Subject: Bare frame for a 5-inch freestyle quadcopter

Hello,

We sell parts to pilots who fly acrobatics with a camera and crash often. We need a bare frame for a 5-inch freestyle quadcopter, about 2,000 a year. The pilots add everything else.

It must take four motors with the 16 x 19 mm M3 mount, a 28 mm bell and a 7 mm shaft clip underneath. Each pulls 18 N, with 0.2 N m of torque. The propellers are 127 mm across, and neighbouring discs must stay at least 15 mm apart. At full thrust no motor should rise more than 1 mm, or the flight controller is hard to tune.

The boards use 30.5 mm (M3) or 20 mm (M2) hole squares. The main stack is up to 40 x 40 mm and 26 mm tall. A second 20 mm square is needed for a radio board. The camera is 19 mm wide, weighs about 10 g, has M2 side screws and tilts from 0 to 45 degrees. There is also a 1/4-inch SMA antenna socket, and a 220 g battery under the pilot's own strap.

The aircraft flies at 650 g, so we want the frame at 100 g or less. Bare, it must go in a box 220 x 210 x 45 mm.

A hard landing puts about 100 N upward on one motor mount, and nothing may stay bent. After a worse crash, the pilot should be able to replace the damaged corner at the field with one hex key, without disturbing the boards or camera. Expect grass, dust and damp.

A small sheet-routing shop will make it. It cannot cut carbon-fibre or glass-fibre sheet, and one person does the assembly.

Regards

**Design reasoning**

**1. What the frame has to survive**

Two cases size the structure. In flight, each motor lifts with 18 N and may rise 1 mm. In a hard landing, one motor mount takes 100 N upward. The battery adds a third, smaller case: full thrust is 4 x 18 / 0.65 = 111 N per kilogram, so 220 g presses on its seat with 24 N.

**2. Motor positions: wider than long**

The discs need at least 127 + 15 = 142 mm between motor axes. A square of 149 mm would satisfy that, but it leaves only 22 mm between the left and right discs, and the body has to pass there. I therefore set the motors 166 mm apart across and 149 mm lengthwise, a diagonal of 223 mm. The discs clear each other by 21.7 mm lengthwise and 39 mm across. The 30.4 mm wide nose of the top plate passes between them with about 4.4 mm on each side.

**3. Four separate arms on a two-plate body**

A single cross-shaped plate would save joints, but one bent corner would scrap all of it and mean moving the boards. Four arms bolted to a long bottom plate let the pilot change one corner.

A bottom plate alone would leave the boards exposed and the body soft in twist. Eight posts and a top plate close it into a box. The clear height is 30 mm: 26 mm for the stack and 4 mm for a battery strap passing under the top plate. The battery goes on top, because underneath it would take every landing.

**4. Arm material: stiffness and the landing decide**

Carbon and glass sheet are excluded by the shop. Phenolic laminate is light and routs well, but a solid 5 mm shank in it fails twice:

- Rise: 18 x 67.9³ / (3 x 9,000 x 97) = 2.2 mm, from the arm alone.
- Strength: the landing puts 100 x 67.9 = 6,790 N mm on the section through the outer screw hole. Its modulus is 6.26 x 5² / 6 = 26 mm³, which gives 260 MPa against about 100 MPa.

Aluminium 7075-T6 yields near 500 MPa, so the same section holds. The arm's own bending is about 18 x 67.9³ / (3 x 71,000 x 50) = 0.5 mm, even after lightening. The bottom plate carries the arm loads onward, so it is 7075-T6 too, 3 mm thick.

**5. Taking weight out of the aluminium**

Both pieces are pocketed from below to a 1 mm floor, which keeps their top faces flat for boards and motor leads. The pockets remove about 4.6 g from each arm. The arm's channel is 3.8 mm wide near the root and 6 mm further out, so its walls thicken where the bending moment grows. Metal stays solid round the arm screws and under the motor screw heads.

The bottom plate keeps a solid beam 8.6 mm wide under each pair of arm roots, side rails and a boss at every board hole. The price is two hands of arm: a plain flat arm could be turned over, a pocketed one cannot.

**6. Holding an arm with two screws**

The inner screw comes up through plate and arm into a post. The outer one, 15.5 mm away, goes down into a nut pressed into the plate's underside. In the landing case it is pulled with 100 x 83.4 / 15.5 = 540 N. At 0.8 N m an M3 screw clamps with about 0.8 / (0.2 x 0.003) = 1,330 N, so the joint stays closed.

Friction resists swinging: 0.15 x 1,330 N x 15.5 mm = 3.1 N m, against 0.2 N m from the motor. There are no dowels, so a hard side blow can shift an arm within its hole clearance. Whether that upsets the tuning is still to be tried; if so, each arm needs two dowels, as one would still let it turn.

A round post would turn with its inner screw: even half of the 0.8 N m is 0.4 / 0.0025 = 160 N at its surface, too much for fingers. The middle posts are therefore hexagonal, 5 mm across flats, and a 3 mm aluminium key plate grips each left and right pair. At 0.8 N m the flats bear at 800 / (2/3 x 1.44² x 3) = 193 MPa, against about 275 MPa for their 6061-T6. A 2 mm plate would take that to 289 MPa. The key plate sits 0.5 mm above the arms, so that the posts alone clamp them.

**7. Motor mount**

Three radial slots fit both circles of the 16 x 19 mm mount. A fourth would break out through the edge where the pad narrows into the shank. A 7.5 mm hole clears the shaft clip. The lobe facing fore or aft is drawn out about 4 mm past the motor bell, to meet an obstacle before the bell does.

**8. Top plate and camera plates in phenolic laminate**

These carry less, and aluminium would double their weight. The battery's 24 N at the middle of the 55.4 mm span between posts gives 332 N mm. The 15.8 mm of material left beside the long windows has a modulus of 10.5 mm³, so the stress is 32 MPa.

The camera sits between two upright 2 mm plates, 19 mm apart inside. Brackets with screws would add parts. Instead, tabs enter slots in both body plates, and the top plate traps them. The shoulders measure 29.9 mm in the 30 mm gap, so the top plate seats on its posts and not on the camera plates. Three pivot holes, 2.1 mm for the M2 side screws, give a choice of camera position.

**9. Battery seat**

A 3 mm foam pad with a dimpled face grips the battery. It stands 1.35 mm above the screw heads and is notched round the two that it would otherwise cover.

**How each piece is made**

- *Bottom plate and arms:* drilled, pocketed and routed, then tumbled and anodised. The pockets need a cutter anyway, so the same set-up cuts the outline. Pocket corners have a radius of at least 1.6 mm. The rolling grain runs along each shank.
- *Key plates:* routed from the bottom plate's 3 mm sheet, then tumbled and anodised.
- *Top and camera plates:* drilled, routed and tumbled. One finish pass cuts a camera plate's shoulders and tabs, which keeps its height true.
- *Battery pad:* cut in one stroke with a steel-rule die from embossed, self-adhesive sheet.
- *Bought:* eight M3 posts (four knurled ones of 30 mm, and four hexagonal ones of 25 mm that stand on the arms), 20 button-head screws and four self-clinching nuts. The nuts are the hardened stainless kind, because 7075-T6 is too hard for plain steel ones.

**Assembly, with two turn-overs**

1. With the bottom plate upside down, press in the nuts and hang the four end post screws in their holes.
2. Turn it over onto a nest with a hex bit in each screw head and a short pin up through each inner arm screw's hole.
3. Drop each arm over its pin and drive its outer screw.
4. Run the end posts down and tighten to 0.8 N m. Stand the middle posts on the arms and press a key plate down over each left and right pair, onto 0.5 mm shims that are then pulled out. All screws get medium threadlocker.
5. Push in the camera plates, lower the top plate over their tabs and fit its eight screws at 0.3 N m. That is 500 N on 17.5 mm² under each head, or 29 MPa on the laminate.
6. Stick on the pad.
7. Turn the frame over and drive the four inner arm screws up into the middle posts at 0.8 N m.

To change an arm, the pilot removes its outer screw from above and its inner screw from below, then slides it out from under the post. The key plate keeps the post from turning. Motor leads run along the top of the arm.

**Check against the brief**

- *Disc spacing, 15 mm:* met, 21.7 mm at the closest.
- *Box, 220 x 210 x 45 mm:* met, about 195 x 185 x 40 mm, from the lowest screw tips to the pad.
- *Mass, 100 g:* **missed**, about 118 g. The arms and bottom plate are 77 g of it. Thinning them by the 23% that this takes would let the motors rise about 0.8 / 0.77³ = 1.8 mm, so before release the buyer must say whether a frame 18 g heavier will do.
- *Motor rise, 1 mm:* to be tested. I estimate 0.8 mm with the plates included. The body's twisting mode may be as low as 78 Hz, which could limit tuning and must be measured with the motors on before release.
- *100 N landing:* to be tested. The arm holds at 260 MPa against about 500. I estimate 190 MPa in the bottom plate, and 74 MPa in the top plate against about 100. The top plate is the weakest link in a crash.
- *Motor torque:* met, 3.1 N m of grip against 0.2.
- *Motor mount:* met, on three of the four screws. The slots run from 8 to 9.5 mm off the axis, as the 16 and 19 mm circles need. The torque puts 0.2 / (3 x 0.008) = 8 N on each screw, and the 7 mm clip has a 7.5 mm hole.
- *Boards:* met. There are 46 mm between the arm roots for the 40 mm stack and 30 mm of height for its 26 mm, with a second 20 mm square behind.
- *Camera tilt:* to be tested. At the rear pivot there is 13.5 mm above the axis, against 13.4 mm for the corner of a 19 mm square body. The middle pivot, with 12.4 mm, lets that body tilt only about 22 degrees, and the front one, with 9.1 mm, needs a lower camera. If the body rubs at the rear pivot, that hole must move down; it has 16.5 mm below it.
- *Antenna:* met, 7 mm hole for a 6.35 mm socket.
- *Battery:* met for the 24 N load, at 32 MPa in the top plate against about 100. The strap has 50 mm between the middle posts.
- *Corner replacement:* met. Two screws and one 2 mm key free the arm, and the key plate holds the post, with 193 MPa on its flats against about 275.
- *Grass, damp and dust:* to be tested. The black steel screws are the likeliest to rust, and must become stainless if they do. Grass and wet can reach the boards through the open sides, so the buyer must say whether pilots coat them.
- *2,000 a year, one assembler:* not shown. That is 8 frames on each of 250 working days, so routing and assembly have to be timed on a first batch.

design.py (build123d, millimetres) builds the pieces and their assembly, and ends with product, the parts list, where each made piece names the folder of its shop programs.

FILE: design.py
"""Five-inch freestyle quadcopter frame. x: to the aircraft's right, y: forward, z: up."""

import math

from build123d import *


# An outline is a list of corners (x, y, corner radius, radius of the edge to the next corner).
# An edge with a radius bows to its left, or to its right if the radius is negative.

# ---- Sheets and heights
ALLOY = "aluminium 7075-T6"
LAMINATE = "phenolic laminate"
PAD_MATERIAL = "foam"  # dense EVA sheet, which comes embossed on its face and self-adhesive on its back
BOTTOM_T, ARM_T, TOP_T, CAMERA_T, PAD_T = 3, 5, 2, 2, 3
INSIDE_H = 30
POCKET_FLOOR, POCKET_R = 1, 1.6

# ---- Fasteners: ISO 7380 M3 button heads and M3 self-clinching nuts
THREAD_D, THREAD_PITCH, THREAD_LEAD = 3, 0.5, 0.35
HEAD_D, HEAD_H, HEAD_RIM, HEAD_FLAT_D = 5.7, 1.65, 0.25, 2.4
SOCKET_AF, SOCKET_DEPTH = 2, 1.1
POST_SCREW_L, ARM_SCREW_L, ROOT_SCREW_L = 8, 10, 14
NUT_D, NUT_H, NUT_SHANK_D, NUT_SHANK_L = 6.3, 1.5, 4.2, 0.9
M3_HOLE, M2_HOLE = 3.2, 2.1
HOLE_LEAD = 0.3  # where a screw enters from below

# The arm screws end one pitch past their nuts, and the bare frame stands on their tips.
BOTTOM_Z = ARM_SCREW_L - ARM_T - BOTTOM_T
DECK_Z = BOTTOM_Z + BOTTOM_T
ARM_TOP_Z = DECK_Z + ARM_T
TOP_Z = DECK_Z + INSIDE_H
ROOF_Z = TOP_Z + TOP_T

# ---- Posts: stock M3 standoffs, knurled at the ends of the frame and hexagonal in the middle
POST_D = 5
KNURL_TEETH, KNURL_PITCH, KNURL_DEPTH, KNURL_LAND = 16, 1.8, 0.2, 0.1  # round the post, along it, deep, between diamonds
POST_CHAMFER, POST_MOUTH_D = 0.1, 3.2  # small, so that the end face bears the screw's preload
POST_THREAD_L, POST_DRILL_L, TAP_DRILL_D, DRILL_POINT = 8, 10, 2.5, 118
END_POST_L, MIDDLE_POST_L = INSIDE_H, INSIDE_H - ARM_T
NOSE_POST, MIDDLE_POST, TAIL_POST = (12, 69.7), (14, 27.7), (10, -74)
HEX_POST_AF = 5

# ---- Key plate: right half. It grips a left and a right middle post by their flats
KEY_GAP = 0.5  # above the arms, which the posts alone clamp
KEY_HOLE_L = 6.2  # keeps its round corners clear of the post's
KEY_OUTLINE = [(7.7, 1.5, 3), (10.5, 4.5, 2.5), (19.1, 4.5, 2.5), (19.1, -4.5, 2.5), (10.5, -4.5, 2.5), (7.7, -1.5, 3)]

# ---- Arm: its origin is the post hole, and x runs along the shank
ARM_ANGLE = 34  # from the cross axis
MOTOR_REACH = 83.4  # gives the 223 mm diagonal
ARM_SCREW_REACH = 15.5
SHANK_ROOT_W, SHANK_NECK_W = 9.7, 8.8
BAR_W, BAR_END, BAR_R = 5.4, 9.2, 1.5  # the root runs across the body as a bar
HEEL_START, HEEL_DEPTH, HEEL_R = 12, 4.6, 2.5  # and swells round the post
ROOT_PLAY = 0.1  # between the ends of a left and a right root
TIE_SLOT_L, TIE_SLOT_W = 7.2, 3.1
MOTOR_HOLE_D = 7.5
MOTOR_PATTERN, MOTOR_SLOT_W = (16, 19), 3.1  # 16 x 19 motor mount, M3
MOTOR_SLOT_ANGLES = (45, -45, -135)
MOTOR_PAD = [  # from the motor's axis; the long lobe is the crash guard
    (-16, SHANK_NECK_W / 2, 0, -35), (8.7, 14.4, 2.5), (17.4, 10.4, 0.3, -14.5), (12.3, -7.4, 1),
    (8, -12, 1.5, -15.5), (-5.8, -12.9, 0.6, -27), (-25.5, -SHANK_NECK_W / 2),
]
# The arm stays solid at its two screws and under the motor's screw heads.
CHANNEL_START, CHANNEL_FULL, CHANNEL_END = 22, 42, 78.3
CHANNEL_START_W, CHANNEL_W, CHANNEL_BLEND = 3.8, 6, 20  # its walls thicken toward the root, with the bending moment
CHANNEL = [
    (CHANNEL_START, CHANNEL_START_W / 2, POCKET_R), (CHANNEL_FULL, CHANNEL_W / 2, CHANNEL_BLEND), (69, CHANNEL_W / 2, CHANNEL_BLEND),
    (CHANNEL_END, 4.6, POCKET_R), (CHANNEL_END, -1, POCKET_R), (73, -6.3, POCKET_R),
    (62, -CHANNEL_W / 2, CHANNEL_BLEND), (CHANNEL_FULL, -CHANNEL_W / 2, CHANNEL_BLEND), (CHANNEL_START, -CHANNEL_START_W / 2, POCKET_R),
]
BAR_POCKET_REACH, BAR_POCKET_L, BAR_POCKET_W = 8.5, 8.6, 3.2  # its middle lies so far in from the post
MOTOR_POCKET = [(4.2, 0, POCKET_R), (9.6, 5.4, POCKET_R), (9.6, -5.4, POCKET_R)]  # from the motor's axis
MOTOR_POCKET_ANGLES = (0, -90)  # between the slots

# ---- Camera plate: x runs forward and y up from the bottom plate
CAMERA_W = 19  # micro camera, M2 side screws
CAMERA_X = (CAMERA_W + CAMERA_T) / 2
CAMERA_REAR, CAMERA_FRONT = 39.5, 65.5
CAMERA_MID = (CAMERA_REAR + CAMERA_FRONT) / 2
SHOULDER_PLAY = 0.1  # under the top plate, which seats on the posts alone and traps the tabs
CAMERA_H = INSIDE_H - SHOULDER_PLAY
TAB_L, LONG_TAB_L = 4.2, 9.8
TAB_LEAD, RELIEF_D = 0.3, 1.6
TAB_SIDE_PLAY, TAB_END_PLAY = 0.1, 0.05  # a push fit
SLOT_W = CAMERA_T + TAB_SIDE_PLAY
SLOT_RUNOUT = (SLOT_W - math.sqrt(SLOT_W**2 - CAMERA_T**2) + TAB_END_PLAY) / 2  # the round end stops the tab's corners
TOP_TABS = [(CAMERA_REAR + TAB_L / 2, TAB_L), (CAMERA_FRONT - TAB_L / 2, TAB_L)]
BOTTOM_TABS = [*TOP_TABS, (CAMERA_MID, LONG_TAB_L)]
CAMERA_OUTLINE = [
    (CAMERA_REAR, 0), (43.7, 7.3, 1.5), (38.3, 20, 0.6), (41.7, 21.2, 1), (CAMERA_REAR, CAMERA_H),
    (CAMERA_FRONT, CAMERA_H), (65, 24, 2), (65.8, 22.4, 1, -19), (CAMERA_FRONT, 3.4, 3), (CAMERA_FRONT, 0),
]
SCALLOP_R, SCALLOP_DEPTH = 6, 4.5
CAMERA_HOLES = [(56.1, 16.5), (59.8, 17.6), (62.2, 20.9)]
VENT_W, VENT_FOOT, VENT_LEAN, VENT_R = 3.4, 4.2, 19, 0.8
VENTS = [(48.9, 12.1), (54.9, 6.1)]  # rear lower corner, height

# ---- Bottom plate: right half, nose to tail
LARGE_STACK, SMALL_STACK = 30.5, 20  # flight controller hole squares, M3 and M2
LARGE_STACK_HOLE, REAR_STACK_Y = 3.1, -54.8
WAIST_X, WAIST_Y, WAIST_SWEEP = 19.4, 13, 38
LOBE_X, LOBE_INNER_Y, LOBE_OUTER_Y = 31.6, 34.5, 42.2  # the lobe's end under the arm
BOTTOM_OUTLINE = [
    (0, 77.5, 2), (7.2, 74.4, 2), (15, 74.4, 1.5), (15, 59.5, 1), (13.8, 57.6, 1.5), (14.1, 38.3, 7),
    (LOBE_X, LOBE_OUTER_Y, 4), (LOBE_X, LOBE_INNER_Y, 5, -WAIST_SWEEP), (WAIST_X, WAIST_Y, 10),
    (WAIST_X, -WAIST_Y, 10, -WAIST_SWEEP), (LOBE_X, -LOBE_INNER_Y, 5), (LOBE_X, -LOBE_OUTER_Y, 4),
    (17.8, -41.6, 8), (13.2, -77.3, 2.5), (8.4, -77.3, 2), (6.6, -75.7, 1.5),
]
WINDOW_R = 1.1
NOSE_WINDOW = [(0, 72.2, 2), (7, 66.8, 2), (7, 62, 2), (3, 58.5, 2)]  # its rear corners
CAMERA_BAY_WINDOW = dict(at=(5, 48.6), length=12, flat=6, width=5.2)  # its ends
REAR_BAY_WINDOW = dict(at=(7.1, REAR_STACK_Y), length=17.6, flat=8.6, width=6)
DIAMOND_WINDOW = [(0, 23.2, 1), (2.8, 13.9, 2), (0, 8.6, 1)]
TRIANGLE_WINDOW = [(16.3, 10.4, WINDOW_R), (16.3, -10.4, WINDOW_R), (11, 0, 2.5)]
# The pockets leave a solid beam from nut to nut under each pair of arms, two side rails, and a rim round every opening.
BEAM_INNER_Y, BEAM_OUTER_Y, BEAM_KNEE_X = 23.4, 32, 14.5
RIB_W, SMALL_BOSS_R, LARGE_BOSS_R = 1.2, 2.2, 3.1
SMALL_BOSS_NEAR, SMALL_BOSS_FAR = SMALL_STACK / 2 - SMALL_BOSS_R, SMALL_STACK / 2 + SMALL_BOSS_R
LARGE_BOSS_NEAR, LARGE_BOSS_FAR = LARGE_STACK / 2 - LARGE_BOSS_R, LARGE_STACK / 2 + LARGE_BOSS_R
BOSS_CORNER_R, RAIL_X, BAY_POCKET_X, TAIL_POCKET_X, SPINE_POCKET_X = 2, 17, 8.2, 6.8, 3
WAIST_POCKET = [  # one of four
    (RIB_W / 2, BEAM_INNER_Y, POCKET_R), (RAIL_X, BEAM_INNER_Y, POCKET_R), (RAIL_X, LARGE_BOSS_FAR, POCKET_R),
    (LARGE_BOSS_NEAR, LARGE_BOSS_FAR, 3), (LARGE_BOSS_NEAR, SMALL_BOSS_FAR, POCKET_R), (SMALL_BOSS_NEAR, SMALL_BOSS_FAR, BOSS_CORNER_R),
    (SMALL_BOSS_NEAR, SMALL_BOSS_NEAR, BOSS_CORNER_R), (13.4, SMALL_BOSS_NEAR, POCKET_R), (10, RIB_W / 2, POCKET_R),
    (RIB_W / 2, RIB_W / 2, POCKET_R), (RIB_W / 2, 8, POCKET_R), (4.3, 13.8, 3),
]
FORE_POCKET = [(BEAM_KNEE_X, BEAM_OUTER_Y, POCKET_R), (23, 37.6, POCKET_R), (BAY_POCKET_X, 37.6, BOSS_CORNER_R), (BAY_POCKET_X, 42, POCKET_R)]
AFT_POCKET = [
    (BEAM_KNEE_X, -BEAM_OUTER_Y, POCKET_R), (25.5, -39.8, POCKET_R), (15.5, -42.6, 6), (TAIL_POCKET_X, -42.6, BOSS_CORNER_R),
    (TAIL_POCKET_X, -45.3, POCKET_R), (SPINE_POCKET_X, -49.6, 3), (SPINE_POCKET_X, -60, 3), (TAIL_POCKET_X, -64.3, POCKET_R), (TAIL_POCKET_X, -74.4, POCKET_R),
]

# ---- Top plate: right half, nose to tail
TOP_X, TOP_BULGE_X, TOP_NECK_X = 15.2, 17.1, 13
TOP_OUTLINE = [
    (7.7, 59, 7.5), (8.7, 71, 2), (11, 73, 2), (TOP_X, 73, 1), (TOP_X, 62, 1), (TOP_NECK_X, 59.5, WINDOW_R),
    (TOP_NECK_X, 45.4, WINDOW_R), (TOP_X, 42.8, 1), (TOP_X, 35.7, 2), (TOP_BULGE_X, 32.4, 2), (TOP_BULGE_X, 23, 4),
    (TOP_X, 18.5, 4), (TOP_X, -18.5, 4), (TOP_BULGE_X, -23, 4), (TOP_BULGE_X, -32.4, 2), (TOP_X, -35.7, 2),
    (13.8, -77.7, 3.6), (7.1, -77.7, 3.6), (2.6, -63.8, 3.3),
]
BROW_WINDOW = [(8.6, 42.2, 1), (8.6, 56, WINDOW_R), (6.3, 58, WINDOW_R), (2.2, 56.1, WINDOW_R), (2.2, 49.4, 1), (5.2, 49.9, 1)]
CROWN_WINDOW = dict(at=(0, 39.1), length=14.8, flat=6.2, width=7.9)
SMALL_WINDOW = dict(at=(5, MIDDLE_POST[1]), length=8.6, flat=3.2, width=4.8)
LONG_WINDOW = [(2.9, 11.4, 1.2), (10.2, 7.3, 3), (10.2, -24.7, 1.2), (2.9, -20.6, 3)]  # the pad has the same
CROSS_SLOT_Y, CROSS_SLOT_L, CROSS_SLOT_W = (16.3, -31.4), 20.2, 4.2
TAIL_WINDOW = [(10.2, -38, 1.5), (9.8, -56.8, 1), (6.3, -48.9, 1), (3.2, -49.6, WINDOW_R), (3.2, -40.5, 1.5)]
SLANT_WINDOW = [(9.5, -59.8, 2), (9.5, -68.2, 1), (5.8, -63.6, 2), (5.8, -55.2, 1)]
ANTENNA_Y, ANTENNA_D = -55.4, 7  # passes an SMA bulkhead socket

# ---- Battery pad: right half, nose to tail
PAD_X = 16
PAD_OUTLINE = [(15, 20.3, 2.5, 70), (PAD_X, 6), (PAD_X, -33.8, 1.5, 70), (0, -44, 2)]
PAD_NOSE_BOW = 43
PAD_NOTCH_D, PAD_NOTCH_R = 6.4, 1.4
PAD_SLOT_END_W, PAD_SLOT_BOW, PAD_SLOT_R = 3.4, 50, 1.4
DIMPLE_PITCH, DIMPLE_W, DIMPLE_DEPTH, DIMPLE_TAPER = 1.6, 1.1, 0.2, 35  # the sheet's own embossing


def left_and_right(*places):
    return [(side * x, y) for x, y in places for side in (1, -1)]


def four_corners(x, y):
    return left_and_right((x, y), (x, -y))


def slanted(x, y, angle):
    """The place (x, y) turned about the origin."""
    c, s = math.cos(math.radians(angle)), math.sin(math.radians(angle))
    return x * c - y * s, x * s + y * c


def on_arm(reach):
    """The place on the front right shank at that distance from its post."""
    x, y = slanted(reach, 0, ARM_ANGLE)
    return MIDDLE_POST[0] + x, MIDDLE_POST[1] + y


END_POSTS = left_and_right(NOSE_POST, TAIL_POST)
MIDDLE_POSTS = four_corners(*MIDDLE_POST)
ARM_SCREWS = four_corners(*on_arm(ARM_SCREW_REACH))
MOTORS = four_corners(*on_arm(MOTOR_REACH))
FROM_BELOW = Rot(180, 0, 0)


def in_full(corners):
    return [(*corner, 0, 0)[:4] for corner in corners]


def both_halves(half, bow=0):
    """A symmetric outline from its right half. bow: the radius of the edge that closes it."""
    right = in_full(half)
    arcs = [bow, *(arc for *_, arc in right)]
    left = [(-x, y, r, arc) for (x, y, r, _), arc in zip(right, arcs)][::-1]
    if right[-1][0] == 0:
        right.pop()
    if left[-1][0] == 0:
        left.pop()
    return right + left


def outline(corners):
    """The sketch inside a list of corners."""
    corners = in_full(corners)
    with BuildSketch() as sketch:
        with BuildLine():
            for (x, y, _, arc), following in zip(corners, corners[1:] + corners[:1]):
                if arc:
                    RadiusArc((x, y), following[:2], arc)
                else:
                    Line((x, y), following[:2])
        make_face()
        for x, y, radius, _ in corners:
            if radius:
                fillet(sketch.vertices().sort_by_distance((x, y, 0))[0], radius)
    return sketch.sketch


def hexagon(at, length, flat, width):
    """A six-sided window that points fore and aft."""
    half = [(0, length / 2), (width / 2, flat / 2), (width / 2, -flat / 2), (0, -length / 2)]
    return outline([(at[0] + x, at[1] + y, WINDOW_R) for x, y, *_ in both_halves(half)])


def tab_slots(tabs):
    """The right camera plate's slots. Their round ends run out past the tabs' corners."""
    with BuildSketch() as sketch:
        for y, length in tabs:
            with Locations((CAMERA_X, y)):
                SlotOverall(length + 2 * SLOT_RUNOUT, SLOT_W, rotation=90)
    return sketch.sketch


def make_bottom_plate():
    with BuildPart() as plate:
        extrude(outline(both_halves(BOTTOM_OUTLINE)), BOTTOM_T)
        with BuildSketch():  # windows and slots in left and right pairs
            add(hexagon(**CAMERA_BAY_WINDOW))
            add(hexagon(**REAR_BAY_WINDOW))
            add(outline(TRIANGLE_WINDOW))
            add(tab_slots(BOTTOM_TABS))
            mirror(about=Plane.YZ)
        extrude(amount=BOTTOM_T, mode=Mode.SUBTRACT)
        with BuildSketch():  # windows on the centre line
            add(outline(both_halves(DIAMOND_WINDOW)))
            mirror(about=Plane.XZ)
            add(outline(both_halves(NOSE_WINDOW)))
        extrude(amount=BOTTOM_T, mode=Mode.SUBTRACT)
        with BuildSketch():  # pockets in the underside
            add(outline(WAIST_POCKET))
            mirror(about=Plane.YZ)
            mirror(about=Plane.XZ)
            add(outline(both_halves(FORE_POCKET)))
            add(outline(both_halves(AFT_POCKET)))
        extrude(amount=BOTTOM_T - POCKET_FLOOR, mode=Mode.SUBTRACT)
        with Locations(*[Pos(x, y) * FROM_BELOW for x, y in END_POSTS + MIDDLE_POSTS]):
            CounterSinkHole(M3_HOLE / 2, M3_HOLE / 2 + HOLE_LEAD, counter_sink_angle=90)
        with GridLocations(LARGE_STACK, LARGE_STACK, 2, 2):
            Hole(LARGE_STACK_HOLE / 2)
        with Locations((0, 0), (0, REAR_STACK_Y)), GridLocations(SMALL_STACK, SMALL_STACK, 2, 2):
            Hole(M2_HOLE / 2)
        with Locations(*ARM_SCREWS):  # nut seats, left sharp to flow into the nut's groove
            Hole(NUT_SHANK_D / 2)
    return plate.part


def make_top_plate():
    with BuildPart() as plate:
        extrude(outline(both_halves(TOP_OUTLINE)), TOP_T)
        with BuildSketch():  # windows and slots in left and right pairs
            for window in (BROW_WINDOW, LONG_WINDOW, TAIL_WINDOW, SLANT_WINDOW):
                add(outline(window))
            add(hexagon(**SMALL_WINDOW))
            add(tab_slots(TOP_TABS))
            mirror(about=Plane.YZ)
        extrude(amount=TOP_T, mode=Mode.SUBTRACT)
        with BuildSketch():  # openings on the centre line
            add(hexagon(**CROWN_WINDOW))
            with Locations(*[(0, y) for y in CROSS_SLOT_Y]):
                SlotOverall(CROSS_SLOT_L, CROSS_SLOT_W)
        extrude(amount=TOP_T, mode=Mode.SUBTRACT)
        with Locations((0, ANTENNA_Y)):
            Hole(ANTENNA_D / 2)
        with Locations(*END_POSTS, *MIDDLE_POSTS):
            Hole(M3_HOLE / 2)
    return plate.part


def make_arm():
    """Front right and rear left. Its root turns in and ends just short of its neighbour's."""
    post_x = MIDDLE_POST[0]
    sin, cos = math.sin(math.radians(ARM_ANGLE)), math.cos(math.radians(ARM_ANGLE))
    heel_x = post_x + (SHANK_ROOT_W / 2 - HEEL_DEPTH * cos) / sin
    crotch_x = post_x - (SHANK_ROOT_W / 2 - BAR_W / 2 * cos) / sin
    root = [  # x from the frame's centre line, y from the post
        (heel_x, -HEEL_DEPTH, HEEL_R), (HEEL_START, -HEEL_DEPTH, HEEL_R), (BAR_END, -BAR_W / 2, BAR_R),
        (ROOT_PLAY / 2, -BAR_W / 2), (ROOT_PLAY / 2, BAR_W / 2), (crotch_x, BAR_W / 2, BAR_R),
    ]
    corners = [(*slanted(x - post_x, y, -ARM_ANGLE), *rest) for x, y, *rest in root]
    corners += [(MOTOR_REACH + x, *rest) for x, *rest in MOTOR_PAD]
    near, far = (spacing / 2 for spacing in MOTOR_PATTERN)
    with BuildPart() as arm:
        extrude(outline(corners), ARM_T)
        with BuildSketch():
            with Locations((ARM_SCREW_REACH / 2, 0)):
                SlotOverall(TIE_SLOT_L, TIE_SLOT_W)
            with Locations(*[Pos(MOTOR_REACH, 0) * Rot(0, 0, a) * Pos((near + far) / 2, 0) for a in MOTOR_SLOT_ANGLES]):
                SlotCenterToCenter(far - near, MOTOR_SLOT_W)
        extrude(amount=ARM_T, mode=Mode.SUBTRACT)
        with BuildSketch():  # pockets in the underside
            add(outline(CHANNEL))
            with Locations(Rot(0, 0, -ARM_ANGLE) * Pos(-BAR_POCKET_REACH, 0)):
                SlotOverall(BAR_POCKET_L, BAR_POCKET_W)
            with Locations(*[Pos(MOTOR_REACH, 0) * Rot(0, 0, a) for a in MOTOR_POCKET_ANGLES]):
                add(outline(MOTOR_POCKET))
        extrude(amount=ARM_T - POCKET_FLOOR, mode=Mode.SUBTRACT)
        with Locations((MOTOR_REACH, 0)):
            Hole(MOTOR_HOLE_D / 2)
        with Locations((ARM_SCREW_REACH, 0)):
            Hole(M3_HOLE / 2)
        with Locations(FROM_BELOW):
            CounterSinkHole(M3_HOLE / 2, M3_HOLE / 2 + HOLE_LEAD, counter_sink_angle=90)
    return arm.part


def make_mirrored_arm():
    """Front left and rear right."""
    with BuildPart() as arm:
        mirror(make_arm(), about=Plane.XZ)
    return arm.part


def make_camera_plate():
    lean = math.tan(math.radians(VENT_LEAN))
    relief = RELIEF_D / 2 / math.sqrt(2)  # its centre lies on the corner's diagonal
    with BuildPart() as plate:
        with BuildSketch() as profile:
            add(outline(CAMERA_OUTLINE))
            with Locations((CAMERA_MID, CAMERA_H - SCALLOP_DEPTH + SCALLOP_R)):
                Circle(SCALLOP_R, mode=Mode.SUBTRACT)
            for tabs, shoulder, height in ((TOP_TABS, CAMERA_H, TOP_T + SHOULDER_PLAY), (BOTTOM_TABS, 0, -BOTTOM_T)):
                for middle, length in tabs:
                    with Locations((middle, shoulder + height / 2)):
                        Rectangle(length, abs(height))
                    for x in (middle - length / 2 - relief, middle + length / 2 + relief):
                        if CAMERA_REAR < x < CAMERA_FRONT:  # lets the shoulder seat beside the tab
                            with Locations((x, shoulder + math.copysign(relief, height))):
                                Circle(RELIEF_D / 2, mode=Mode.SUBTRACT)
            rows = profile.vertices().group_by(Axis.Y)
            chamfer(rows[0] + rows[-1], TAB_LEAD)
        extrude(amount=CAMERA_T)
        for x, height in VENTS:
            top_x, top_y = x - height * lean, VENT_FOOT + height
            vent = [(x, VENT_FOOT), (top_x, top_y), (top_x + VENT_W, top_y), (x + VENT_W, VENT_FOOT)]
            extrude(outline([(*corner, VENT_R) for corner in vent]), CAMERA_T, mode=Mode.SUBTRACT)
        with Locations(*CAMERA_HOLES):
            Hole(M2_HOLE / 2)
    return plate.part


def post(length):
    """A diamond-knurled round standoff, tapped M3 at both ends."""
    r, mouth, thread, drill = POST_D / 2, POST_MOUTH_D / 2, THREAD_D / 2, TAP_DRILL_D / 2
    point = drill / math.tan(math.radians(DRILL_POINT / 2))
    end = [
        (0, POST_DRILL_L + point), (drill, POST_DRILL_L), (drill, POST_THREAD_L), (thread, POST_THREAD_L),
        (thread, mouth - thread), (mouth, 0), (r - POST_CHAMFER, 0), (r, POST_CHAMFER),
    ]
    rows = int((length - 2 * POST_CHAMFER) / KNURL_PITCH * 2) - 1
    tooth = 360 / KNURL_TEETH
    half_w, half_l = math.pi * r / KNURL_TEETH - KNURL_LAND, KNURL_PITCH / 2 - KNURL_LAND
    with BuildPart() as diamond:
        with BuildSketch(Plane.YZ.offset(r)):
            Polygon((half_w, 0), (0, half_l), (-half_w, 0), (0, -half_l), align=None)
        loft([*diamond.pending_faces, Vertex(r - KNURL_DEPTH, 0, 0)])
    with BuildPart() as standoff:
        with BuildSketch(Plane.XZ):
            with BuildLine():
                Polyline(*end, *[(x, length - z) for x, z in reversed(end)], close=True)
            make_face()
        revolve(axis=Axis.Z)
        staggered = [Pos(0, 0, length / 2 + (row - (rows - 1) / 2) * KNURL_PITCH / 2) * Rot(0, 0, row * tooth / 2) for row in range(rows)]
        with Locations(*staggered), PolarLocations(0, KNURL_TEETH):
            add(diamond.part, mode=Mode.SUBTRACT)
    return standoff.part


def make_end_post():
    return post(END_POST_L)


def make_middle_post():
    """A hexagonal standoff, drilled through and tapped M3 at both ends. Two of its flats face fore and aft."""
    with BuildPart() as standoff:
        with BuildSketch():
            Polygon(*[slanted(HEX_POST_AF / math.sqrt(3), 0, corner * 60) for corner in range(6)], align=None)
        extrude(amount=MIDDLE_POST_L)
        Hole(TAP_DRILL_D / 2)
        with Locations(Pos(0, 0, MIDDLE_POST_L), FROM_BELOW):
            CounterSinkHole(THREAD_D / 2, POST_MOUTH_D / 2, POST_THREAD_L, counter_sink_angle=90)
    return standoff.part


def make_key_plate():
    """Keeps two middle posts from turning with their screws. Cut from the bottom plate's sheet."""
    with BuildPart() as plate:
        extrude(outline(both_halves(KEY_OUTLINE)), BOTTOM_T)
        with BuildSketch():
            with Locations(*left_and_right((MIDDLE_POST[0], 0))):
                RectangleRounded(KEY_HOLE_L, HEX_POST_AF, POCKET_R)
        extrude(amount=BOTTOM_T, mode=Mode.SUBTRACT)
    return plate.part


def pad_plan():
    """Its notches clear the rear middle screws."""
    half_l, half_w = CROSS_SLOT_L / 2, PAD_SLOT_END_W / 2
    cross_slot = outline(both_halves([(half_l, half_w, PAD_SLOT_R), (half_l, -half_w, PAD_SLOT_R, PAD_SLOT_BOW)], PAD_SLOT_BOW))
    notch_x, notch_y = MIDDLE_POST[0], -MIDDLE_POST[1]
    with BuildSketch() as plan:
        add(outline(both_halves(PAD_OUTLINE, PAD_NOSE_BOW)))
        with Locations(*left_and_right((notch_x + PAD_NOTCH_D / 2, notch_y))):
            SlotCenterToCenter(PAD_NOTCH_D, PAD_NOTCH_D, mode=Mode.SUBTRACT)
        for mouth in left_and_right((PAD_X, notch_y)):
            fillet(plan.vertices().filter_by(lambda v: math.isclose(v.X, mouth[0])).sort_by_distance(mouth)[:2], PAD_NOTCH_R)
        add([outline(LONG_WINDOW), outline(LONG_WINDOW).mirror(Plane.YZ)], mode=Mode.SUBTRACT)
        with Locations(*[(0, y) for y in CROSS_SLOT_Y]):
            add(cross_slot, mode=Mode.SUBTRACT)
    return plan.sketch


def make_battery_pad():
    """Its dimpled face grips the battery."""
    plan = pad_plan()
    with BuildPart() as dimple:
        with BuildSketch(Plane.XY.offset(PAD_T)):
            Rectangle(DIMPLE_W, DIMPLE_W, rotation=45)
        extrude(amount=-DIMPLE_DEPTH)
        draft(dimple.faces().filter_by(Plane.XY, reverse=True), Plane.XY.offset(PAD_T), -DIMPLE_TAPER)
    with BuildPart() as pad:
        extrude(plan, PAD_T, dir=(0, 0, 1))
        box, row = plan.bounding_box(), DIMPLE_PITCH * math.sqrt(2)
        across, along = int(box.size.X / row), int(box.size.Y / row)
        grid, in_its_gaps = GridLocations(row, row, across, along), GridLocations(row, row, across + 1, along + 1)
        with Locations(box.center()), Locations(*grid, *in_its_gaps):
            add(dimple.part, mode=Mode.SUBTRACT)
    return pad.part


def button_screw(length):
    """ISO 7380 M3."""
    r = THREAD_D / 2
    with BuildPart() as screw:
        with BuildSketch(Plane.XZ):
            with BuildLine():
                Polyline((HEAD_FLAT_D / 2, HEAD_H), (0, HEAD_H), (0, -length), (r - THREAD_LEAD, -length),
                         (r, THREAD_LEAD - length), (r, 0), (HEAD_D / 2, 0), (HEAD_D / 2, HEAD_RIM))
                RadiusArc((HEAD_FLAT_D / 2, HEAD_H), (HEAD_D / 2, HEAD_RIM), HEAD_D / 2)
            make_face()
        revolve(axis=Axis.Z)
        with BuildSketch(Plane.XY.offset(HEAD_H)):
            RegularPolygon(SOCKET_AF / 2, 6, major_radius=False)
        extrude(amount=-SOCKET_DEPTH, mode=Mode.SUBTRACT)
    return screw.part


def make_post_screw():
    return button_screw(POST_SCREW_L)


def make_arm_screw():
    return button_screw(ARM_SCREW_L)


def make_root_screw():
    return button_screw(ROOT_SCREW_L)


def make_press_nut():
    """M3 self-clinching nut, of the grade for hard sheet. The screw draws its flange against the plate."""
    with BuildPart() as nut:
        with BuildSketch():
            Circle(NUT_D / 2)
        extrude(amount=NUT_H)
        with BuildSketch():
            Circle(NUT_SHANK_D / 2)
        extrude(amount=-NUT_SHANK_L)
        Hole(THREAD_D / 2)
    return nut.part


def tapped(start, end):
    return {"male": False, "d": THREAD_D, "pitch": THREAD_PITCH, "from": [0, 0, start], "to": [0, 0, end]}


def bought_post(length):
    return {
        "bought": f"knurled round standoff M{THREAD_D} x {length}, female-female, outside {POST_D}", "material": "aluminium 6061-T6",
        "threads": [tapped(0, POST_THREAD_L), tapped(length, length - POST_THREAD_L)],
    }


def copies(name, first, last):
    return [f"{name}-{n}" for n in range(first, last + 1)]


if __name__ == "__main__":
    arm, mirrored_arm, camera_plate, press_nut = make_arm(), make_mirrored_arm(), make_camera_plate(), make_press_nut()
    end_post, middle_post, key_plate = make_end_post(), make_middle_post(), make_key_plate()
    post_screw, arm_screw, root_screw = make_post_screw(), make_arm_screw(), make_root_screw()
    front_right, front_left, rear_right, rear_left = MIDDLE_POSTS
    assembly = Compound(children=[
        Pos(0, 0, BOTTOM_Z) * make_bottom_plate(),  # Bottom plate-1
        Pos(*front_right, DECK_Z) * Rot(0, 0, ARM_ANGLE) * arm,  # Arm-1
        Pos(*rear_left, DECK_Z) * Rot(0, 0, 180 + ARM_ANGLE) * arm,  # Arm-2
        Pos(*front_left, DECK_Z) * Rot(0, 0, 180 - ARM_ANGLE) * mirrored_arm,  # Mirrored arm-1
        Pos(*rear_right, DECK_Z) * Rot(0, 0, -ARM_ANGLE) * mirrored_arm,  # Mirrored arm-2
        *[Pos(x, y, DECK_Z) * end_post for x, y in END_POSTS],  # End post
        *[Pos(x, y, ARM_TOP_Z) * middle_post for x, y in MIDDLE_POSTS],  # Middle post
        *[Pos(0, y, ARM_TOP_Z + KEY_GAP) * key_plate for y in (MIDDLE_POST[1], -MIDDLE_POST[1])],  # Key plate
        *[Pos(x - CAMERA_T / 2, 0, DECK_Z) * Plane.YZ.location * camera_plate for x in (CAMERA_X, -CAMERA_X)],  # Camera plate
        Pos(0, 0, TOP_Z) * make_top_plate(),  # Top plate-1
        Pos(0, 0, ROOF_Z) * make_battery_pad(),  # Battery pad-1
        *[Pos(x, y, BOTTOM_Z) * FROM_BELOW * press_nut for x, y in ARM_SCREWS],  # Press nut
        *[Pos(x, y, ARM_TOP_Z) * arm_screw for x, y in ARM_SCREWS],  # Arm screw
        *[Pos(x, y, BOTTOM_Z) * FROM_BELOW * root_screw for x, y in MIDDLE_POSTS],  # Root screw
        *[Pos(x, y, BOTTOM_Z) * FROM_BELOW * post_screw for x, y in END_POSTS],  # Post screw
        *[Pos(x, y, ROOF_Z) * post_screw for x, y in END_POSTS + MIDDLE_POSTS],  # Post screw
    ])

    UP, DOWN = [0, 0, 1], [0, 0, -1]
    GREY, GREY_ANODISED, BLACK_ANODISED, STEEL = "#50525f plastic", "#50525f anodised", "#2e2f35 anodised", "blackened steel"
    ARMS = ["Arm-1", "Mirrored arm-1", "Mirrored arm-2", "Arm-2"]  # in the order of the motors
    MOTOR_THRUST = 18  # N, a 2207 motor with a 5-inch propeller at full throttle
    KNOCK = 100  # N, a hard landing on one motor pad
    BATTERY_KG, FLYING_KG = 0.22, 0.65
    product = {
        "name": "5-inch freestyle quadcopter frame",
        "yearly": 2000,
        "pieces": {
            "Bottom plate": {"folder": "bottom_plate", "material": ALLOY, "finish": GREY_ANODISED},
            "Arm": {"folder": "arm", "material": ALLOY, "finish": GREY_ANODISED},
            "Mirrored arm": {"folder": "mirrored_arm", "material": ALLOY, "finish": GREY_ANODISED},
            "Key plate": {"folder": "key_plate", "material": ALLOY, "finish": GREY_ANODISED},
            "Top plate": {"folder": "top_plate", "material": LAMINATE, "finish": GREY},
            "Camera plate": {"folder": "camera_plate", "material": LAMINATE, "finish": GREY},
            "Battery pad": {"folder": "battery_pad", "material": PAD_MATERIAL, "finish": "#3c3d45 rubber"},
            "End post": {**bought_post(END_POST_L), "finish": BLACK_ANODISED, "grams": 1.2},
            "Middle post": {
                **bought_post(MIDDLE_POST_L), "bought": f"hexagonal standoff M{THREAD_D} x {MIDDLE_POST_L}, female-female, {HEX_POST_AF} across flats",
                "finish": BLACK_ANODISED, "grams": 1.0,
            },
            "Press nut": {
                "bought": f"self-clinching nut M{THREAD_D}, type SP, hardened stainless, for sheet to 90 HRB", "material": "stainless steel A286",
                "threads": [tapped(NUT_H, -NUT_SHANK_L)], "finish": "stainless steel", "grams": 0.3,
            },
            "Arm screw": {"bought": f"ISO7380 M3x{ARM_SCREW_L}", "finish": STEEL},
            "Root screw": {"bought": f"ISO7380 M3x{ROOT_SCREW_L}", "finish": STEEL},
            "Post screw": {"bought": f"ISO7380 M3x{POST_SCREW_L}", "finish": STEEL},
        },
        # The frame is sold bare: the motors, boards, camera and wiring are the buyer's.
        "bodies": {"frame": ["Bottom plate-1"]},
        "joins": [
            *[[nut, "Bottom plate-1", "press"] for nut in copies("Press nut", 1, 4)],
            *[[f"Middle post-{n}", f"Key plate-{(n + 1) // 2}", "press"] for n in range(1, 5)],  # a front and a rear pair
            ["Battery pad-1", "Top plate-1", "glue"],  # the sheet's own adhesive back
        ],
        # Screws take 0.8 N m on metal, 0.3 N m on the top plate, and medium threadlocker, which stands in no join
        "order": [
            # Upside down: the nuts are pressed in, and the end posts' screws hang in their holes.
            {"put": ["Bottom plate-1"]},
            {"put": copies("Press nut", 1, 4), "from": DOWN, "travel": 5},

            {"put": copies("Post screw", 1, 4), "from": DOWN, "travel": 10},
            # Turned over, on a nest with a hex bit in each head: its pins pilot the arms, and the standing screws the end posts.
            *[{"put": [name], "from": UP, "travel": 15} for pair in zip(ARMS, copies("Arm screw", 1, 4)) for name in pair],
            {"put": copies("End post", 1, 4), "from": UP, "travel": 10},  # run down in a soft collet
            {"put": copies("Middle post", 1, 4), "from": UP, "travel": 10},
            {"put": copies("Key plate", 1, 2), "from": UP, "travel": 30},  # down over the posts, onto shims
            {"put": copies("Camera plate", 1, 2), "from": UP, "travel": 35},
            {"put": ["Top plate-1"], "from": UP, "travel": 10},
            {"put": copies("Post screw", 5, 12), "from": UP, "travel": 10},
            {"put": ["Battery pad-1"], "from": UP, "travel": 10},
            # Turned over again: the key plates hold the middle posts while their lower screws are driven.
            {"put": copies("Root screw", 1, 4), "from": DOWN, "travel": 16},
        ],
        "tools": [{"on": "Battery pad-1", "at": [0, 0, ROOF_Z + PAD_T], "payload_kg": BATTERY_KG}],
        "carries": [{"on": ["Battery pad-1"], "newtons": round(len(MOTORS) * MOTOR_THRUST * BATTERY_KG / FLYING_KG)}],  # at full thrust
        "spec": {
            "grams": 100,
            "mates": [["Bottom plate-1", f"holes {LARGE_STACK}"], ["Bottom plate-1", f"holes {SMALL_STACK}"]],
            "loads": [
                *[{"on": name, "newtons": MOTOR_THRUST, "way": UP, "at": [x, y, ARM_TOP_Z]} for name, (x, y) in zip(ARMS, MOTORS)],
                {"on": "Arm-1", "newtons": KNOCK, "way": UP, "at": [*MOTORS[0], DECK_Z]},
            ],
        },
    }
